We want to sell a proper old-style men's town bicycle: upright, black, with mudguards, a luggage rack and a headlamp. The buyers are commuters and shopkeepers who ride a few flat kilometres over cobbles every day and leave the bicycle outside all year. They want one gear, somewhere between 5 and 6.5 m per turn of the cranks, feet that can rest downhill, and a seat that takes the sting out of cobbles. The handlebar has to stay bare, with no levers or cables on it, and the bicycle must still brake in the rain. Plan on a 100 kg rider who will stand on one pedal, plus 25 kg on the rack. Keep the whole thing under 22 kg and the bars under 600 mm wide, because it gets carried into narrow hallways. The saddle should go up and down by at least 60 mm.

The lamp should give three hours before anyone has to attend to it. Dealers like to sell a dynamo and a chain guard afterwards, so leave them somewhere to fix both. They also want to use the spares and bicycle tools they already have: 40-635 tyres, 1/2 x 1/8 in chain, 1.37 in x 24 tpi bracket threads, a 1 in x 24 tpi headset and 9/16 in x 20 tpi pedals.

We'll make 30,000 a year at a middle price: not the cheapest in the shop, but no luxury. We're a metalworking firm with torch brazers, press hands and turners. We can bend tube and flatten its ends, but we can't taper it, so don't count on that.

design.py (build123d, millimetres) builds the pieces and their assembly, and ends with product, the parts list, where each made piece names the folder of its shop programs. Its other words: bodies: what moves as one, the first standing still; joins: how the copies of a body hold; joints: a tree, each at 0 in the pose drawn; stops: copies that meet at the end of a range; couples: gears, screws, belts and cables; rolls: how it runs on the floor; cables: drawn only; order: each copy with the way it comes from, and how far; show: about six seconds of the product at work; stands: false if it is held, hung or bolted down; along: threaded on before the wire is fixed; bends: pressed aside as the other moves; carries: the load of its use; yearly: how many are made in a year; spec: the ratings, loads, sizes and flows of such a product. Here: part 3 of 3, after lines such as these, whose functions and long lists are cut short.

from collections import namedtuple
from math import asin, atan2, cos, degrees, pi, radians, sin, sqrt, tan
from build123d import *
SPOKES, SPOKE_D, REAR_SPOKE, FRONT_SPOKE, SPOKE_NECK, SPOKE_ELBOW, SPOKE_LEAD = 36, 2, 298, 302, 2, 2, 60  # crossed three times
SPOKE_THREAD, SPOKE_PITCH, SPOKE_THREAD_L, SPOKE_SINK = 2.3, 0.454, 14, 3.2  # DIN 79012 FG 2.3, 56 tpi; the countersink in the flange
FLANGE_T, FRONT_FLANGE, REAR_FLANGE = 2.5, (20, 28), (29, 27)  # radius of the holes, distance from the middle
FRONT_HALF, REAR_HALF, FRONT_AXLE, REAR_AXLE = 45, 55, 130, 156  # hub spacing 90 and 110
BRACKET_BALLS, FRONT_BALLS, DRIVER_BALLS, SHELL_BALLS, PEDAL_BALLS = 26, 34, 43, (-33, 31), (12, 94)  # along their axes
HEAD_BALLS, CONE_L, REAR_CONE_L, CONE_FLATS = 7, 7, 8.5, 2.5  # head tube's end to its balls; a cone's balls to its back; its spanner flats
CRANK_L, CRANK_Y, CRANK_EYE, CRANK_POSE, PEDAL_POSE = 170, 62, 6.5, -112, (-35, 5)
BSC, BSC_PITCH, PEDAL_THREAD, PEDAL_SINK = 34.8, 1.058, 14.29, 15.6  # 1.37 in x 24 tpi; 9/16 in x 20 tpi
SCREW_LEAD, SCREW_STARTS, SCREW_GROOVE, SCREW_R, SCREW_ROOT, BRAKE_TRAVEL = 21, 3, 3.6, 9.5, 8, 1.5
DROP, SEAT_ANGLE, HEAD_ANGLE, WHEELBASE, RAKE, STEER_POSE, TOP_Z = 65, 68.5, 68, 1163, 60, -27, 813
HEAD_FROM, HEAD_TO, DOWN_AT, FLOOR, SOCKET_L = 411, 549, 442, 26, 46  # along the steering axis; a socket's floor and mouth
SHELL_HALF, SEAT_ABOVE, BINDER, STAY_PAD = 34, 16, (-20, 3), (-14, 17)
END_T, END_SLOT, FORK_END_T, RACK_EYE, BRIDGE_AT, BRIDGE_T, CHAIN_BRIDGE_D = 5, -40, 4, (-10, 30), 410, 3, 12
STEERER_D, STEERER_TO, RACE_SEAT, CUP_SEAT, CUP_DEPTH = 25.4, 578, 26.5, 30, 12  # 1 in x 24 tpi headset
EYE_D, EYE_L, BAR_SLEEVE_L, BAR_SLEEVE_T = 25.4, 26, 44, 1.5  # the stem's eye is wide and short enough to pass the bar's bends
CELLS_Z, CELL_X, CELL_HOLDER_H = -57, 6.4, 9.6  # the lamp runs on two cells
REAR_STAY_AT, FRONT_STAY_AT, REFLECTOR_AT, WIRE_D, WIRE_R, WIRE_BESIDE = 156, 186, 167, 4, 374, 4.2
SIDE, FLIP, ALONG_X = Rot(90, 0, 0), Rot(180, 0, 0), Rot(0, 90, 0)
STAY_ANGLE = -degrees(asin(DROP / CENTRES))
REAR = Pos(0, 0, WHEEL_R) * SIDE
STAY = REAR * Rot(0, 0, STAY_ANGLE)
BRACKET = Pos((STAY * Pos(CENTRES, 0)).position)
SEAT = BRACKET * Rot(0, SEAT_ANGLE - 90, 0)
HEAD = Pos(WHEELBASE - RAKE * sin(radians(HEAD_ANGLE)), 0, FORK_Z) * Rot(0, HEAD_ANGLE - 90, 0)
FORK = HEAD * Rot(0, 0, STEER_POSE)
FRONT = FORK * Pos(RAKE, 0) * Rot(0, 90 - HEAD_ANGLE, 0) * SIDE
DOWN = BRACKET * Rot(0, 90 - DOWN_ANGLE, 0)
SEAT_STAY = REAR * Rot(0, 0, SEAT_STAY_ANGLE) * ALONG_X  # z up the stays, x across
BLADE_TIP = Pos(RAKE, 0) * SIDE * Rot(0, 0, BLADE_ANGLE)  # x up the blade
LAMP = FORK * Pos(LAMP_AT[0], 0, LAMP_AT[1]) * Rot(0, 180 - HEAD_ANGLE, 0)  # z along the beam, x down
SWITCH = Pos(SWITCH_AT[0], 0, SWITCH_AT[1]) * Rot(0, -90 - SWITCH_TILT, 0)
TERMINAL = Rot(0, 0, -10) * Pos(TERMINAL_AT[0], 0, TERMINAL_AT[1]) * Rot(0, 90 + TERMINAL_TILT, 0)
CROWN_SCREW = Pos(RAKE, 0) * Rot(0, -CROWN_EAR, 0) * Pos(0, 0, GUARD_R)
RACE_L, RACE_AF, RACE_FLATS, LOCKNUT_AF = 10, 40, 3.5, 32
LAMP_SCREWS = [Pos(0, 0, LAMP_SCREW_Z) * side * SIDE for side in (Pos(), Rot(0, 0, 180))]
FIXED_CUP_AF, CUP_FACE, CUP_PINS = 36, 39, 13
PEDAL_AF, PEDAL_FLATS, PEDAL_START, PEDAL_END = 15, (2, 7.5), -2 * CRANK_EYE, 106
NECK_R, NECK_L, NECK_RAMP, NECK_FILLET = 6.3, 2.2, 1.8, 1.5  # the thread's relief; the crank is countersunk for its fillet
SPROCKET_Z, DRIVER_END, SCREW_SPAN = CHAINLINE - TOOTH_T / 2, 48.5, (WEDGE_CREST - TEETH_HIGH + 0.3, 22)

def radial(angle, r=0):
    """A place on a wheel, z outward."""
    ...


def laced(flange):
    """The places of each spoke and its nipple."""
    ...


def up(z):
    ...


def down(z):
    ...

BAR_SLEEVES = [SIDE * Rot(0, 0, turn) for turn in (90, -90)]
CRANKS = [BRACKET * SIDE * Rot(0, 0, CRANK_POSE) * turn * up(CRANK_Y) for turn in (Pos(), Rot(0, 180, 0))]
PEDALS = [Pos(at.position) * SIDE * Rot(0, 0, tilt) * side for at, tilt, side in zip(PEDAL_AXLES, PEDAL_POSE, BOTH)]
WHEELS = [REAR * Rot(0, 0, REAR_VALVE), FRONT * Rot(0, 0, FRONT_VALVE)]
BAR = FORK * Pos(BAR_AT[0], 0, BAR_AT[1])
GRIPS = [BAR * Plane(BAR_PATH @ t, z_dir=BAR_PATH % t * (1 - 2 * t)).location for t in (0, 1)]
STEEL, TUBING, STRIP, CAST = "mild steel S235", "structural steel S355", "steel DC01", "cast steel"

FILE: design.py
CASE, ALLOY, C45, FREE, ALUMINIUM = "case-hardening steel 16MnCr5", "alloy steel 42CrMo4", "steel C45", "free-cutting steel 11SMnPb30", "aluminium 6063-T6"
BLACK, CHROME, ZINC, DARK = "black paint", "chrome", "zinc steel", "blackened steel"

MADE = [
    (TUBING, BLACK, "Top tube, Down tube, Seat tube, Head tube, Chain stay, Seat stay, Steerer, Fork blade"),
    (CAST, BLACK, "Bracket shell, Upper lug, Lower lug, Seat lug, Crown, Rear end, Fork end"),
    (STEEL, BLACK, "Chain bridge, Seat bridge, Rack side, Rack deck, Rack bar, Rack leg, Rack tongue, Guard spacer, Strap spacer"),
    (TUBING, CHROME, "Stem, Handlebar, Seat post, Chainwheel, Lamp foot, Nose piece"),
    (CAST, CHROME, "Stem lug"),
    (C45, CHROME, "Right crank, Left crank, Lower rail, Upper rail, Saddle strut, Saddle coil"),
    (CASE, CHROME, "Head cup, Crown race, Screwed race, Front hub, Rear hub, Pedal barrel"),
    (CASE, DARK, "Spindle, Fixed cup, Adjusting cup, Right pedal axle, Left pedal axle, Small cone, Rear cone, Brake cone, Driver, Clutch"),
    (ALLOY, DARK, "Front axle, Rear axle"),
    (C45, DARK, "Sprocket, Brake arm"),
    ("phosphor bronze", "phosphor bronze", "Brake sleeve"),
    ("stainless spring steel 301", "stainless steel", "Drag spring"),
    ("stainless steel 304", "stainless steel", "Spoke, Front spoke, Front stay, Rear stay"),  # hard-drawn wire
    ("sintered steel", DARK, "Expander, Brake wedge, Nose block"),
    (FREE, ZINC, "Lockring, Rail spacer"),
    (FREE, CHROME, "Head locknut"),
    (STRIP, CHROME, "Lamp clip, Lamp shell, Lamp reflector, Cell plate, Pedal plate, Pedal cap, Rail jaw, Stay clip, Bar sleeve, Head washer"),
    (STRIP, DARK, "Pedal washer"),
    (STRIP, BLACK, "Strap, Stay band, Tube clip, Blade clip, Dynamo eye, Guard bracket"),
    (TUBING, BLACK, "Lamp arm, Cantle plate, Post clamp"),
    (ALUMINIUM, "aluminium", "Rim"),
    (ALUMINIUM, "polished aluminium", "Front mudguard, Rear mudguard"),
    ("zinc", CHROME, "Lamp rim"),
    ("acrylic", "clear", "Lens"),
    ("ASA", "#e4dcc0 plastic", "Rear reflector"),
    ("ASA", "black plastic", "Knob"),
    ("rubber EPDM", "#4a2a1e rubber", "Grip"),
    ("rubber EPDM", "#cdb88f rubber", "Pedal block"),
    ("leather", "#332b1c leather", "Saddle top"),
]
STANDARD = {
    "ISO4017 M8x180": "Draw bolt", "ISO4017 M8x90": "Block bolt", "ISO4017 M8x70": "Clamp bolt", "ISO4017 M8x35": "Tension bolt", "ISO4017 M8x30": "Binder bolt", "ISO4017 M6x35": "Rail bolt",
    "ISO4017 M6x30": "Nose bolt", "ISO4017 M6x20": "Rack bolt", "STUD M6x25": "Cantle stud", "ISO4017 M5x30": "Strap bolt", "ISO4017 M5x16": "Lamp bolt",
    "ISO7045 M5x50": "Seat bridge screw", "ISO7045 M5x20": "Chain bridge screw", "ISO7045 M5x12": "Crown screw, Band screw", "ISO7045 M4x12": "Stay screw",
    "ISO7045 M4x10": "Clip screw", "TAPPING 3.5x13": "Reflector screw", "ISO7045 M3x6": "Rim screw", "ISO4032 M3": "Rim nut", "ISO4035 M8": "Nose nut",
    "ISO4032 M10x1": "Rear nut", "ISO4035 M10x1": "Rear locknut", "ISO4032 M8x1": "Front nut", "ISO4035 M8x1": "Small locknut", "ISO4032 M8": "Binder nut, Clamp nut, Tension nut",
    "ISO7040 M8": "Block nut", "ISO7040 M6": "Cotter nut, Saddle nut, Rack nut", "ISO7040 M5": "Lamp nut, Strap nut, Guard nut", "ISO10511 M4": "Stay nut, Clip nut",
    "ISO7089 M10": "Rear washer", "ISO7089 M8": "Front washer", "ISO7089 M6": "Cotter washer", "RIVET 4x9": "Cantle rivet", "RIVET 5x8": "Nose rivet",
}
UNITS = {
    "Head balls": ("ball retainer 16 x 5/32 in", "bearing steel 100Cr6", "steel"),
    "Bracket balls": ("ball retainer 9 x 1/4 in", "bearing steel 100Cr6", "steel"),
    "Hub balls": ("ball retainer 22 x 3/16 in", "bearing steel 100Cr6", "steel"),
    "Driver balls": ("ball retainer 9 x 1/4 in, for a hub driver", "bearing steel 100Cr6", "steel"),
    "Small balls": ("ball retainer 7 x 3/16 in", "bearing steel 100Cr6", "steel"),
    "Cotter": ("crank cotter pin 9.5 mm", C45, ZINC),
    "Brake key": ("parallel key DIN 6885 A 8 x 7 x 20", C45, "steel"),
    "Cone locknut": ("hub locknut M10 x 1, 3.5 thick", C45, ZINC),
    "Reflector disc": ("self-adhesive red cube-corner reflector, 30 across", "acrylic", "#b01818 plastic"),
    "Saddle washer": ("thick washer DIN 7349 6.4 x 17 x 3", STEEL, ZINC),
    "Clamp washer": ("thick washer DIN 7349 8.4 x 21 x 4", STEEL, ZINC),
    "Post plug": ("ribbed plug for tube 25.4 x 2", "LDPE", "black plastic"),
    "Rim tape": ("rim tape 28 in x 14", "rubber", "black rubber"),
    "Chain": ("roller chain 1/2 x 1/8 in, 112 links", C45, DARK),
    "Nipple": ("spoke nipple for 2 mm spokes, FG 2.3", "brass", "nickel"),
    "Tyre": ("tyre 40-635", "rubber NR", "#c4a878 rubber"),
    "Inner tube": ("inner tube 40-635 with valve", "rubber", "black rubber"),
    "Valve": ("inner tube 40-635 with valve", "brass", "nickel"),
    "Bulb": ("LED bulb E10 3 V 0.3 W, with a driver for 1.5 to 9 V AC or DC", "glass", "clear"),
    "Bulb holder": ("snap-in lamp holder E10", "PA6", "black plastic"),
    "Cell": ("cell LR1 1.5 V", "steel", "nickel"),
    "Cell holder": ("self-adhesive holder for 2 LR1 cells, with leads", "ABS", "black plastic"),
    "Switch": ("rotary switch 12 V 1 A, off and two ways", "PA6", "black plastic"),
    "Switch spindle": ("rotary switch 12 V 1 A, off and two ways", "PA6", "black plastic"),
    "Terminal": ("snap-in insulated screw terminal", "PA6", "black plastic"),
    "Switch nut": ("panel nut M7 x 0.75", "brass", "nickel"),
}


def thread(male, d, pitch, start, end, x=0):
    return {"male": male, "d": d, "pitch": pitch, "from": [x, 0, start], "to": [x, 0, end]}


THREADS = {  # the fixed cup's and the left pedal's are cut left-handed; the list has no word for the hand
    "Steerer": [thread(True, STEERER_D, BSC_PITCH, STEERER_TO, HEAD_TO - 2)],
    "Screwed race": [thread(False, STEERER_D, BSC_PITCH, RACE_L, -1)],
    "Head locknut": [thread(False, STEERER_D, BSC_PITCH, 12, 0)],
    "Expander": [thread(False, 8, 1.25, -12, 13)],
    "Bracket shell": [thread(False, BSC, BSC_PITCH, way * SHELL_HALF, way * 21) for way in (1, -1)],
    "Fixed cup": [thread(True, BSC, BSC_PITCH, 23.5, 31.5)],
    "Adjusting cup": [thread(True, BSC, BSC_PITCH, 23.5, CUP_FACE)],
    "Lockring": [thread(False, BSC, BSC_PITCH, 4, 0)],
    "Driver": [thread(True, BSC, BSC_PITCH, DRIVER_END, SPROCKET_Z + 2)],
    "Small cone": [thread(False, 8, 1, CONE_L, -1.5)],
    "Rear cone": [thread(False, 10, 1, REAR_CONE_L, -1.5)],
    "Cone locknut": [thread(False, 10, 1, 0, REAR_HALF - DRIVER_BALLS - REAR_CONE_L)],
    "Brake cone": [thread(False, 10, 1, -47.9, -36)],
    "Front axle": [thread(True, 8, 1, way * FRONT_AXLE / 2, way * 28) for way in (-1, 1)],
    "Rear axle": [thread(True, 10, 1, way * REAR_AXLE / 2, way * 33) for way in (-1, 1)],
    "Bulb": [thread(True, 9.5, 1.81, -30, -17.5)],  # E10
    "Bulb holder": [thread(False, 9.5, 1.81, -17.5, -30)],
    "Switch": [thread(True, 7, 0.75, 3, -1.3)],
    "Switch nut": [thread(False, 7, 0.75, 0, 2)],
    "Cotter": [thread(True, 6, 1, -26, -13)],
    "Nipple": [thread(False, SPOKE_THREAD, SPOKE_PITCH, -13, 0.6)],
    **{f"{side} crank": [thread(False, PEDAL_THREAD, 1.27, CRANK_EYE, -CRANK_EYE, CRANK_L)] for side in ("Right", "Left")},
    **{f"{side} pedal axle": [thread(True, PEDAL_THREAD, 1.27, PEDAL_START, -NECK_L), thread(True, 8, 1, PEDAL_END, 88)] for side in ("Right", "Left")},
}
PIECES = {
    **{name: {"folder": name.lower().replace(" ", "_"), "material": material, "finish": finish} for material, finish, names in MADE for name in names.split(", ")},
    **{name: {"bought": standard} for standard, names in STANDARD.items() for name in names.split(", ")},
    **{name: dict(zip(("bought", "material", "finish"), unit)) for name, unit in UNITS.items()},
}
for name, threads in THREADS.items():
    PIECES[name]["threads"] = threads
for name in ("Spoke", "Front spoke", "Drag spring", "Front stay", "Rear stay", "Tube clip", "Blade clip", "Stay band", "Stay clip"):
    PIECES[name]["flexible"] = True
PIECES["Right crank"]["set"] = True


def named(text):
    """Copies from a list such as "Rim-2, Nipple-37:72, Crown"; a bare name is copy 1."""
    found = []
    for item in text.split(", "):
        name, _, numbers = item.partition("-")
        first, _, last = (numbers or "1").partition(":")
        found += [f"{name}-{k}" for k in range(int(first), int(last or first) + 1)]
    return found


def joined(how, *groups):
    """The first copy of each group is joined to the others."""
    return [[named(group)[0], other, how] for group in groups for other in named(group)[1:]]


def spot(place, x=0, y=0, z=0):
    return list((place * Pos(x, y, z)).position)


def way(place, x=0, y=0, z=1, length=1):
    return list((Vector(spot(place, x, y, z)) - place.position).normalized() * length)


def put(text, along=None, travel=40, **more):
    """A step for each item of the list."""
    return [{"put": [item] if "@" in item else named(item), **({"from": along, "travel": travel} if along else {}), **more} for item in text.split(", ")]


def group(name, *steps):
    return [{"group": name, "steps": sum(steps, [])}]


def hinge(name, on, place, **more):
    return {"name": name, "type": "hinge", "on": on, "moves": name, "at": spot(place), "axis": way(place), **more}


def lead(*places):
    return {"d": 1.2, "finish": "black plastic", "through": [["fork", spot(at), way(at)] for at in places]}


RIGHT, LEFT, UP, BELOW = [0, -1, 0], [0, 1, 0], [0, 0, 1], [0, 0, -1]
HEAD_UP, HEAD_DOWN, FORK_RIGHT, FORK_LEFT = way(HEAD), way(HEAD, z=-1), way(FRONT), way(FRONT, z=-1)
BEAM, BACK = way(LAMP), way(STAY, -1, 0, 0)


def wheel_steps(k, hub, spoke):
    spokes = range(SPOKES * k + 1, SPOKES * (k + 1) + 1)
    nipples = [WHEELS[k] * at for _, at in laced((REAR_FLANGE, FRONT_FLANGE)[k])]
    return (put(hub) + put(f"{spoke}-1:{SPOKES}", in_place="threaded") + put(f"Rim-{k + 1}", way(WHEELS[k]), 60)
            + sum((put(f"Nipple-{n}", way(at), 35) for n, at in zip(spokes, nipples)), [])
            + put(f"Rim tape-{k + 1}", in_place="opened")
            # The valve comes in its tube, and tube and tyre are stretched over the rim
            + put(f"Valve-{k + 1}", way(WHEELS[k], 1, 0, 0), 60) + put(f"Inner tube-{k + 1}, Tyre-{k + 1}", in_place="opened"))


def pedal_steps(k, axle):
    out, back, a, b = way(PEDALS[k]), way(PEDALS[k], z=-1), 2 * k + 1, 2 * k + 2
    return group(axle, put(f"Pedal barrel-{k + 1}"), put(f"Pedal plate-{a}", back), put(f"Pedal block-{a}:{b}, Pedal plate-{b}", out, 110),
                 put(f"Block bolt-{a}:{b}, Small balls-{k + 5}, {axle}", back, 130),
                 put(f"Block nut-{a}:{b}, Small balls-{k + 3}, Small cone-{k + 3}, Pedal washer-{k + 1}, Small locknut-{k + 3}, Pedal cap-{k + 1}", out)) + put("@" + axle, out)


def screwed(head, nuts, place, travel=40):
    return put(head, way(place), travel) + put(nuts, way(place, z=-1), 12)


def guard_steps(k, guard, stay, place):
    return put(guard) + put(f"{stay}, Stay clip-{k}", way(place, z=-1), 60) + screwed(f"Stay screw-{k}", f"Stay nut-{k}", place)


def stay_steps(k):
    return (group(f"stays {k}", put(f"Rear end-{k}"), put(f"Chain stay-{k}", way(STAY, 1, 0, 0)), put(f"Seat stay-{k}", way(SEAT_STAY)))
            + put(f"@stays {k}", BACK, 60))


def into_coils(pair, *lifts):
    """A washer and a nut go in between the turns of each coil."""
    return sum((put(f"Saddle {part}-{pair}", path=[[0, 0, lift], [40, 0, 0]]) for part, lift in zip(("washer", "nut"), lifts)), [])


FORK_AHEAD, OFF_BLADE, REFLECTOR_OUT = way(FORK, 1, 0, 0), way(FORK * BLADE_TIP, -1, 0, 0), REAR * radial(REFLECTOR_AT)
ORDER = [
    *group("frame", put("Bracket shell"), put("Seat tube", way(SEAT)), put("Down tube, Lower lug", way(DOWN)),
           group("top", put("Top tube"), put("Seat lug", [-1, 0, 0]), put("Upper lug", [1, 0, 0])), put("@top", way(SEAT), 80), put("Head tube", HEAD_UP, 160),
           stay_steps(1), stay_steps(2), put("Chain bridge", BACK, 100), put("Seat bridge", way(SEAT_STAY, z=-1), 200)),
    *put("@frame"), *put("Head cup-1", HEAD_DOWN), *put("Head cup-2", HEAD_UP),
    *group("fork", put("Crown"), put("Steerer", HEAD_UP), put("Fork blade-1:2", HEAD_DOWN), put("Fork end-1:2", OFF_BLADE), put("Crown race, Head balls-1", HEAD_UP, 200)),
    *put("@fork", HEAD_DOWN, 220), *put("Head balls-2, Screwed race, Head washer, Head locknut", HEAD_UP),
    *put("Bracket balls-1, Fixed cup", RIGHT), *put("Spindle, Bracket balls-2, Adjusting cup, Lockring-1", LEFT, 150),
    *group("chainset", put("Right crank"), put("Chainwheel", LEFT)), *put("@chainset", RIGHT), *put("Left crank", LEFT),
    *screwed("Cotter-1", "Cotter washer-1, Cotter nut-1", CRANKS[0] * SIDE), *screwed("Cotter-2", "Cotter washer-2, Cotter nut-2", CRANKS[1] * SIDE * FLIP),
    *group("rack", put("Rack bar-1"), put("Rack deck", UP), put("Rack bar-2, Rack tongue", BELOW), put("Rack side-1", RIGHT), put("Rack side-2", LEFT), put("Rack leg-1:2", BELOW)),
    *put("@rack", [-1, 0, 1], 150), *screwed("Rack bolt-1", "Rack nut-1", REAR * FLIP, 25), *screwed("Rack bolt-2", "Rack nut-2", REAR, 25),
    *put("Guard spacer", way(SEAT_STAY, z=-1)),
    *group("rear guard", guard_steps(1, "Rear mudguard", "Rear stay", REAR * radial(REAR_STAY_AT)),
           put("Rear reflector, Reflector disc", way(REFLECTOR_OUT)), put("Reflector screw", way(REFLECTOR_OUT, z=-1))), *put("@rear guard", [-0.3, 0, -1], 500),
    *screwed("Chain bridge screw", "Guard nut-1", REAR * radial(STAY_ANGLE) * FLIP), *screwed("Seat bridge screw", "Guard nut-2", SEAT_STAY * FLIP, 60),
    *group("rear wheel", wheel_steps(0, "Rear hub", "Spoke"), put("Hub balls-2, Driver", RIGHT, 60),
           group("clutch", put("Clutch"), put("Drag spring", in_place="opened")), put("@clutch", LEFT, 80, lead=SCREW_LEAD, at=spot(REAR)),
           group("brake", put("Brake cone"), put("Hub balls-1", RIGHT), put("Brake key", way(STAY, 1, 0, 0)), put("Brake sleeve", RIGHT),
                 put("Rear axle, Brake arm, Rear washer-3, Rear locknut", LEFT, 100), put("Brake wedge", RIGHT, 90)),
           put("@brake", LEFT, 170), put("Driver balls, Rear cone, Sprocket, Lockring-2, Cone locknut", RIGHT, 50)),
    *put("@rear wheel", path=[way(REAR * Rot(0, 0, END_SLOT), 1, 0, 0, 13), [0, 0, -800]]), *put("Chain", in_place="threaded"),
    *put("Rear washer-1, Rear nut-1", RIGHT), *put("Rear washer-2, Rear nut-2", LEFT),
    *put("Strap-1", way(STAY, 0, 1, 0)), *put("Strap spacer", BELOW), *screwed("Strap bolt-1", "Strap nut-1", STAY * FLIP),
    *put("Stay band", in_place="opened"), *put("Guard bracket", UP), *screwed("Band screw", "Strap nut-2", STAY),
    *group("front guard", guard_steps(2, "Front mudguard", "Front stay", FRONT * radial(FRONT_STAY_AT))), *put("@front guard", OFF_BLADE, 500),
    *screwed("Crown screw", "Guard nut-3", FORK * CROWN_SCREW * FLIP),
    *group("front wheel", wheel_steps(1, "Front hub", "Front spoke"), put("Small balls-1, Small cone-1, Small locknut-1, Front axle", FORK_RIGHT, 140),
           put("Small balls-2, Small cone-2, Small locknut-2", FORK_LEFT)), *put("@front wheel", OFF_BLADE, 700),
    *put("Front washer-1, Front nut-1", FORK_RIGHT), *put("Front washer-2, Front nut-2", FORK_LEFT),
    *pedal_steps(0, "Right pedal axle"), *pedal_steps(1, "Left pedal axle"),
    *group("bar", put("Handlebar"), [{"put": ["Stem lug-1"], "along": "Handlebar-1"}],  # the eye is threaded over the bends, and the sleeve's halves are pushed into it
           *(put(f"Bar sleeve-{k + 1}", path=[way(BAR * SIDE, length=(EYE_L + BAR_SLEEVE_L) / 2 + 0.5), way(BAR * at, 1, 0, 0, 30)]) for k, at in enumerate(BAR_SLEEVES)), put("Stem", HEAD_DOWN)),
    *group("steering", put("@bar"), put("Lamp clip, Expander", HEAD_DOWN, 160), put("Draw bolt", HEAD_UP, 190),
           *(put(f"Grip-{k + 1}", way(at, z=-1), 110) for k, at in enumerate(GRIPS))), *put("@steering", HEAD_UP, 110),
    *group("lamp", put("Lamp shell"), put("Cell plate", BEAM, 70), put("Lamp foot", path=[way(LAMP, -1, 0, 0, 24), way(LAMP, length=70)]), put("Rim nut-1:2", BEAM),
           put("Cell holder, Cell-1:2", BEAM, 70), put("Terminal", way(LAMP * TERMINAL)),
           [{"put": named("Switch, Switch spindle"), "path": [way(LAMP * SWITCH, length=-12), way(LAMP, length=70)]}], put("Switch nut, Knob", way(LAMP * SWITCH)),
           group("bulb", put("Bulb holder"), put("Bulb", BEAM)), group("lamp front", put("Lamp rim"), put("Lens, Lamp reflector, @bulb", way(LAMP, z=-1))),
           put("@lamp front", BEAM), put("Rim screw-1", way(LAMP * LAMP_SCREWS[0])), put("Rim screw-2", way(LAMP * LAMP_SCREWS[1]))),
    *put("Lamp arm, @lamp", FORK_AHEAD), *screwed("Lamp bolt-1:2", "Lamp nut-1:2", FRONT),
    *put("Tube clip-1:2, Blade clip", in_place="opened"), *screwed("Clip screw-1:2", "Clip nut-1:2", REAR, 12),
    *put("Dynamo eye", FORK_AHEAD), *screwed("Clip screw-3", "Clip nut-3", FRONT, 10),
    *put("Seat post, Post plug", way(SEAT), 140), *screwed("Binder bolt", "Binder nut", REAR),
    *group("cover", put("Cantle plate"), put("Cantle stud-1:4, Saddle top", UP, 80), put("Nose piece", BELOW), put("Cantle rivet-1:5", UP), put("Nose rivet-1", RIGHT), put("Nose rivet-2", LEFT),
           put("Tension bolt", [1, 0, 0]), put("Nose nut, Tension nut, Nose block", [-1, 0, 0], 40)),
    *group("saddle", put("Post clamp"), put("Rail spacer-1", RIGHT), put("Rail spacer-2", LEFT), put("Lower rail", BELOW), put("Upper rail, Saddle strut, Saddle coil-1:2", UP),
           into_coils("1:2", 12, 7), put("Saddle washer-7:8, Rail bolt-1:2", BELOW),
           put("Rail jaw-1, Clamp washer-1", RIGHT), put("Rail jaw-2, Clamp washer-2", LEFT), screwed("Clamp bolt", "Clamp nut", REAR, 75),
           put("Saddle washer-9:10, @cover", UP, 80), put("Saddle washer-11, Nose bolt, Saddle washer-5:6, Saddle nut-5:6", BELOW, 35), into_coils("3:4", -28, -23)),
    *put("@saddle", way(SEAT), 80),
]

product = {
    "name": "Roadster bicycle",
    "yearly": 30000,
    "pieces": PIECES,
    "bodies": {  # each ring of balls stays with its cone or cup, and saddle, stem and lamp, which a spanner sets, count as fixed
        "frame": ["Bracket shell-1"],
        "fork": named("Steerer, Crown, Fork blade-1:2, Fork end-1:2, Crown race, Screwed race, Head washer, Head locknut, Stem, Stem lug, Expander, Draw bolt, Handlebar, Bar sleeve-1:2, Grip-1:2, "
                      "Lamp clip, Lamp arm, Lamp bolt-1:2, Lamp nut-1:2, Lamp foot, Lamp shell, Lamp rim, Lamp reflector, Lens, Rim screw-1:2, Rim nut-1:2, Terminal, Bulb holder, Bulb, Cell plate, "
                      "Cell holder, Cell-1:2, Switch, Switch nut, Front axle, Small balls-1:2, Small cone-1:2, Small locknut-1:2, Front washer-1:2, Front nut-1:2, Front mudguard, Front stay, "
                      "Stay clip-2, Stay screw-2, Stay nut-2, Crown screw, Guard nut-3, Blade clip, Dynamo eye, Clip screw-3, Clip nut-3"),
        "knob": named("Switch spindle, Knob"),
        "front wheel": named("Front hub, Rim-2, Front spoke-1:36, Nipple-37:72, Tyre-2, Rim tape-2, Inner tube-2, Valve-2"),
        "rear wheel": named("Rear hub, Rim-1, Spoke-1:36, Nipple-1:36, Tyre-1, Rim tape-1, Inner tube-1, Valve-1"),
        "driver": named("Driver, Sprocket, Lockring-2"),
        "clutch": named("Clutch"),
        "cranks": named("Spindle, Right crank, Left crank, Chainwheel, Cotter-1:2, Cotter washer-1:2, Cotter nut-1:2, Right pedal axle, Left pedal axle, "
                        "Small balls-3:6, Small cone-3:4, Pedal washer-1:2, Small locknut-3:4"),
        "right pedal": named("Pedal barrel-1, Pedal plate-1:2, Pedal block-1:2, Block bolt-1:2, Block nut-1:2, Pedal cap-1"),
        "left pedal": named("Pedal barrel-2, Pedal plate-3:4, Pedal block-3:4, Block bolt-3:4, Block nut-3:4, Pedal cap-2"),
    },

    "joins": [
        *joined("solder",  # brazed with brass, by torch
                "Bracket shell, Seat tube, Down tube, Chain stay-1:2", "Seat lug, Seat tube, Top tube, Seat stay-1:2", "Upper lug, Top tube, Head tube", "Lower lug, Down tube, Head tube",
                "Rear end-1, Chain stay-1, Seat stay-1", "Rear end-2, Chain stay-2, Seat stay-2", "Chain bridge, Chain stay-1:2", "Seat bridge, Seat stay-1:2",
                "Crown, Steerer, Fork blade-1:2", "Fork blade-1, Fork end-1", "Fork blade-2, Fork end-2", "Stem lug, Stem, Bar sleeve-1:2", "Handlebar, Bar sleeve-1:2",
                "Lamp shell, Lamp foot, Cell plate, Rim nut-1:2"),
        *joined("weld", "Rack bar-1, Rack side-1:2, Rack deck", "Rack bar-2, Rack side-1:2, Rack deck", "Rack side-1, Rack leg-1", "Rack side-2, Rack leg-2", "Rack deck, Rack tongue"),
        *joined("press", "Head tube, Head cup-1:2", "Steerer, Crown race", "Handlebar, Grip-1:2", "Pedal barrel-1, Pedal cap-1", "Pedal barrel-2, Pedal cap-2",
                "Switch spindle, Knob", "Seat post, Post plug", "Cantle plate, Cantle stud-1:4"),
        *joined("press", "Right crank, Cotter-1", "Left crank, Cotter-2"),  # wedged on the spindle's flat, and drawn up by its nut
        *joined("clamp", "Seat tube, Seat post", "Post clamp, Seat post", "Lamp clip, Stem", "Tube clip-1, Seat tube", "Tube clip-2, Down tube", "Blade clip, Fork blade-2",
                "Stay band, Chain stay-1", "Stay clip-1, Rear stay", "Stay clip-2, Front stay"),
        *joined("clamp", "Stem, Steerer"),  # the expander spreads the stem from inside
        *joined("stake", "Right crank, Chainwheel"),
        *joined("snap", "Cell holder, Cell-1:2", "Lamp reflector, Bulb holder", "Lamp shell, Terminal"),
        *joined("glue", "Cell plate, Cell holder", "Rear reflector, Reflector disc"),
        *joined("glue", "Lens, Lamp rim, Lamp reflector"),  # bedded in silicone: the lamp's front comes off as one
        *joined("glue", "Inner tube-1, Valve-1", "Inner tube-2, Valve-2"),  # vulcanised by the tube's maker
    ],

    "joints": [
        hinge("fork", "frame", HEAD * up(HEAD_FROM), range=[-160 - STEER_POSE, 160 - STEER_POSE], holds_by="hand"),  # until the lamp meets the top tube
        hinge("front wheel", "fork", FRONT), hinge("rear wheel", "frame", REAR), hinge("driver", "frame", REAR), hinge("cranks", "frame", BRACKET * SIDE),
        hinge("right pedal", "cranks", PEDALS[0] * up(50)), hinge("left pedal", "cranks", PEDALS[1] * up(50)),
        # The range ends where the teeth meet. Braking, they mesh, and clutch and wedge go on 1.3 (5 when worn out) to spread the sleeve
        hinge("clutch", "driver", REAR, type="screw", pitch=SCREW_LEAD, range=[-360 * BRAKE_TRAVEL / SCREW_LEAD, 0]),
        hinge("knob", "fork", LAMP * SWITCH, range=[0, 60], holds_by=named("Switch spindle, Switch")),
    ],
    "stops": [{"joint": "clutch", "at": 0, "between": named("Clutch, Rear hub")},
              {"joint": "clutch", "at": -360 * BRAKE_TRAVEL / SCREW_LEAD, "between": named("Clutch, Brake wedge")}],
    "bends": [named("Drag spring, Clutch")],  # the clutch's groove carries it along, and its tang slides in the wedge's notch
    "couples": [{"follows": "driver", "drive": "cranks", "between": named("Sprocket, Chainwheel"), "belt": "Chain-1"},
                # The cone clutch drives forward only, and lets the wheel overrun when the pedals stop
                {"follows": "rear wheel", "drive": "driver", "between": named("Rear hub, Clutch"), "friction": True, "ratio": 1}],
    "rolls": {"along": [1, 0, 0], "wheels": [["front wheel", "Tyre-2"], ["rear wheel", "Tyre-1"]], "driven_by": "rear wheel"},
    "cables": [  # cells to switch, switch to bulb, bulb to cells, looped so that the reflector lifts out
        lead(LAMP * Pos(-CELL_X, 16.5, CELLS_Z + CELL_HOLDER_H), LAMP * SWITCH * Pos(0, 2.5, -10)),
        lead(LAMP * SWITCH * Pos(0, -2.5, -10) * FLIP, LAMP * Pos(-6, -24, -36) * ALONG_X, LAMP * Pos(-3, 0, -33)),
        lead(LAMP * Pos(3, 0, -33) * FLIP, LAMP * Pos(-3, 24, -34) * ALONG_X, LAMP * Pos(CELL_X, 16.5, CELLS_Z + CELL_HOLDER_H) * FLIP),
        lead(LAMP * TERMINAL * down(-4), LAMP * Pos(4, -23, -43) * Rot(0, -90, 0), LAMP * SWITCH * Pos(2.5, 0, -10)),  # terminal to switch
        lead(LAMP * Pos(3, 3, -33) * FLIP, LAMP * Pos(18, 10, CELLS_Z) * FLIP),  # bulb to shell: a dynamo's current returns through the frame
    ],
    "stands": False,  # it has no stand: it is ridden, held or leant on a wall
    "order": ORDER,
    "show": [{"move": {"fork": -STEER_POSE, "knob": 60}, "seconds": 1}, {"light": True, "seconds": 0.5},
             {"move": {"cranks": -360, "right pedal": 360, "left pedal": -360}, "seconds": 4, "steady": True}],
    "carries": [{"on": ["Saddle top-1"], "newtons": 1000}, {"on": ["Rack deck-1"], "newtons": 250}],
    "spec": {"size": [1870, None, 1030], "grams": 19700, "volts": 3, "watts": 0.3, "run_hours": 4, "loads": [{"on": "Pedal block-1", "newtons": 1000, "way": BELOW}]},
}
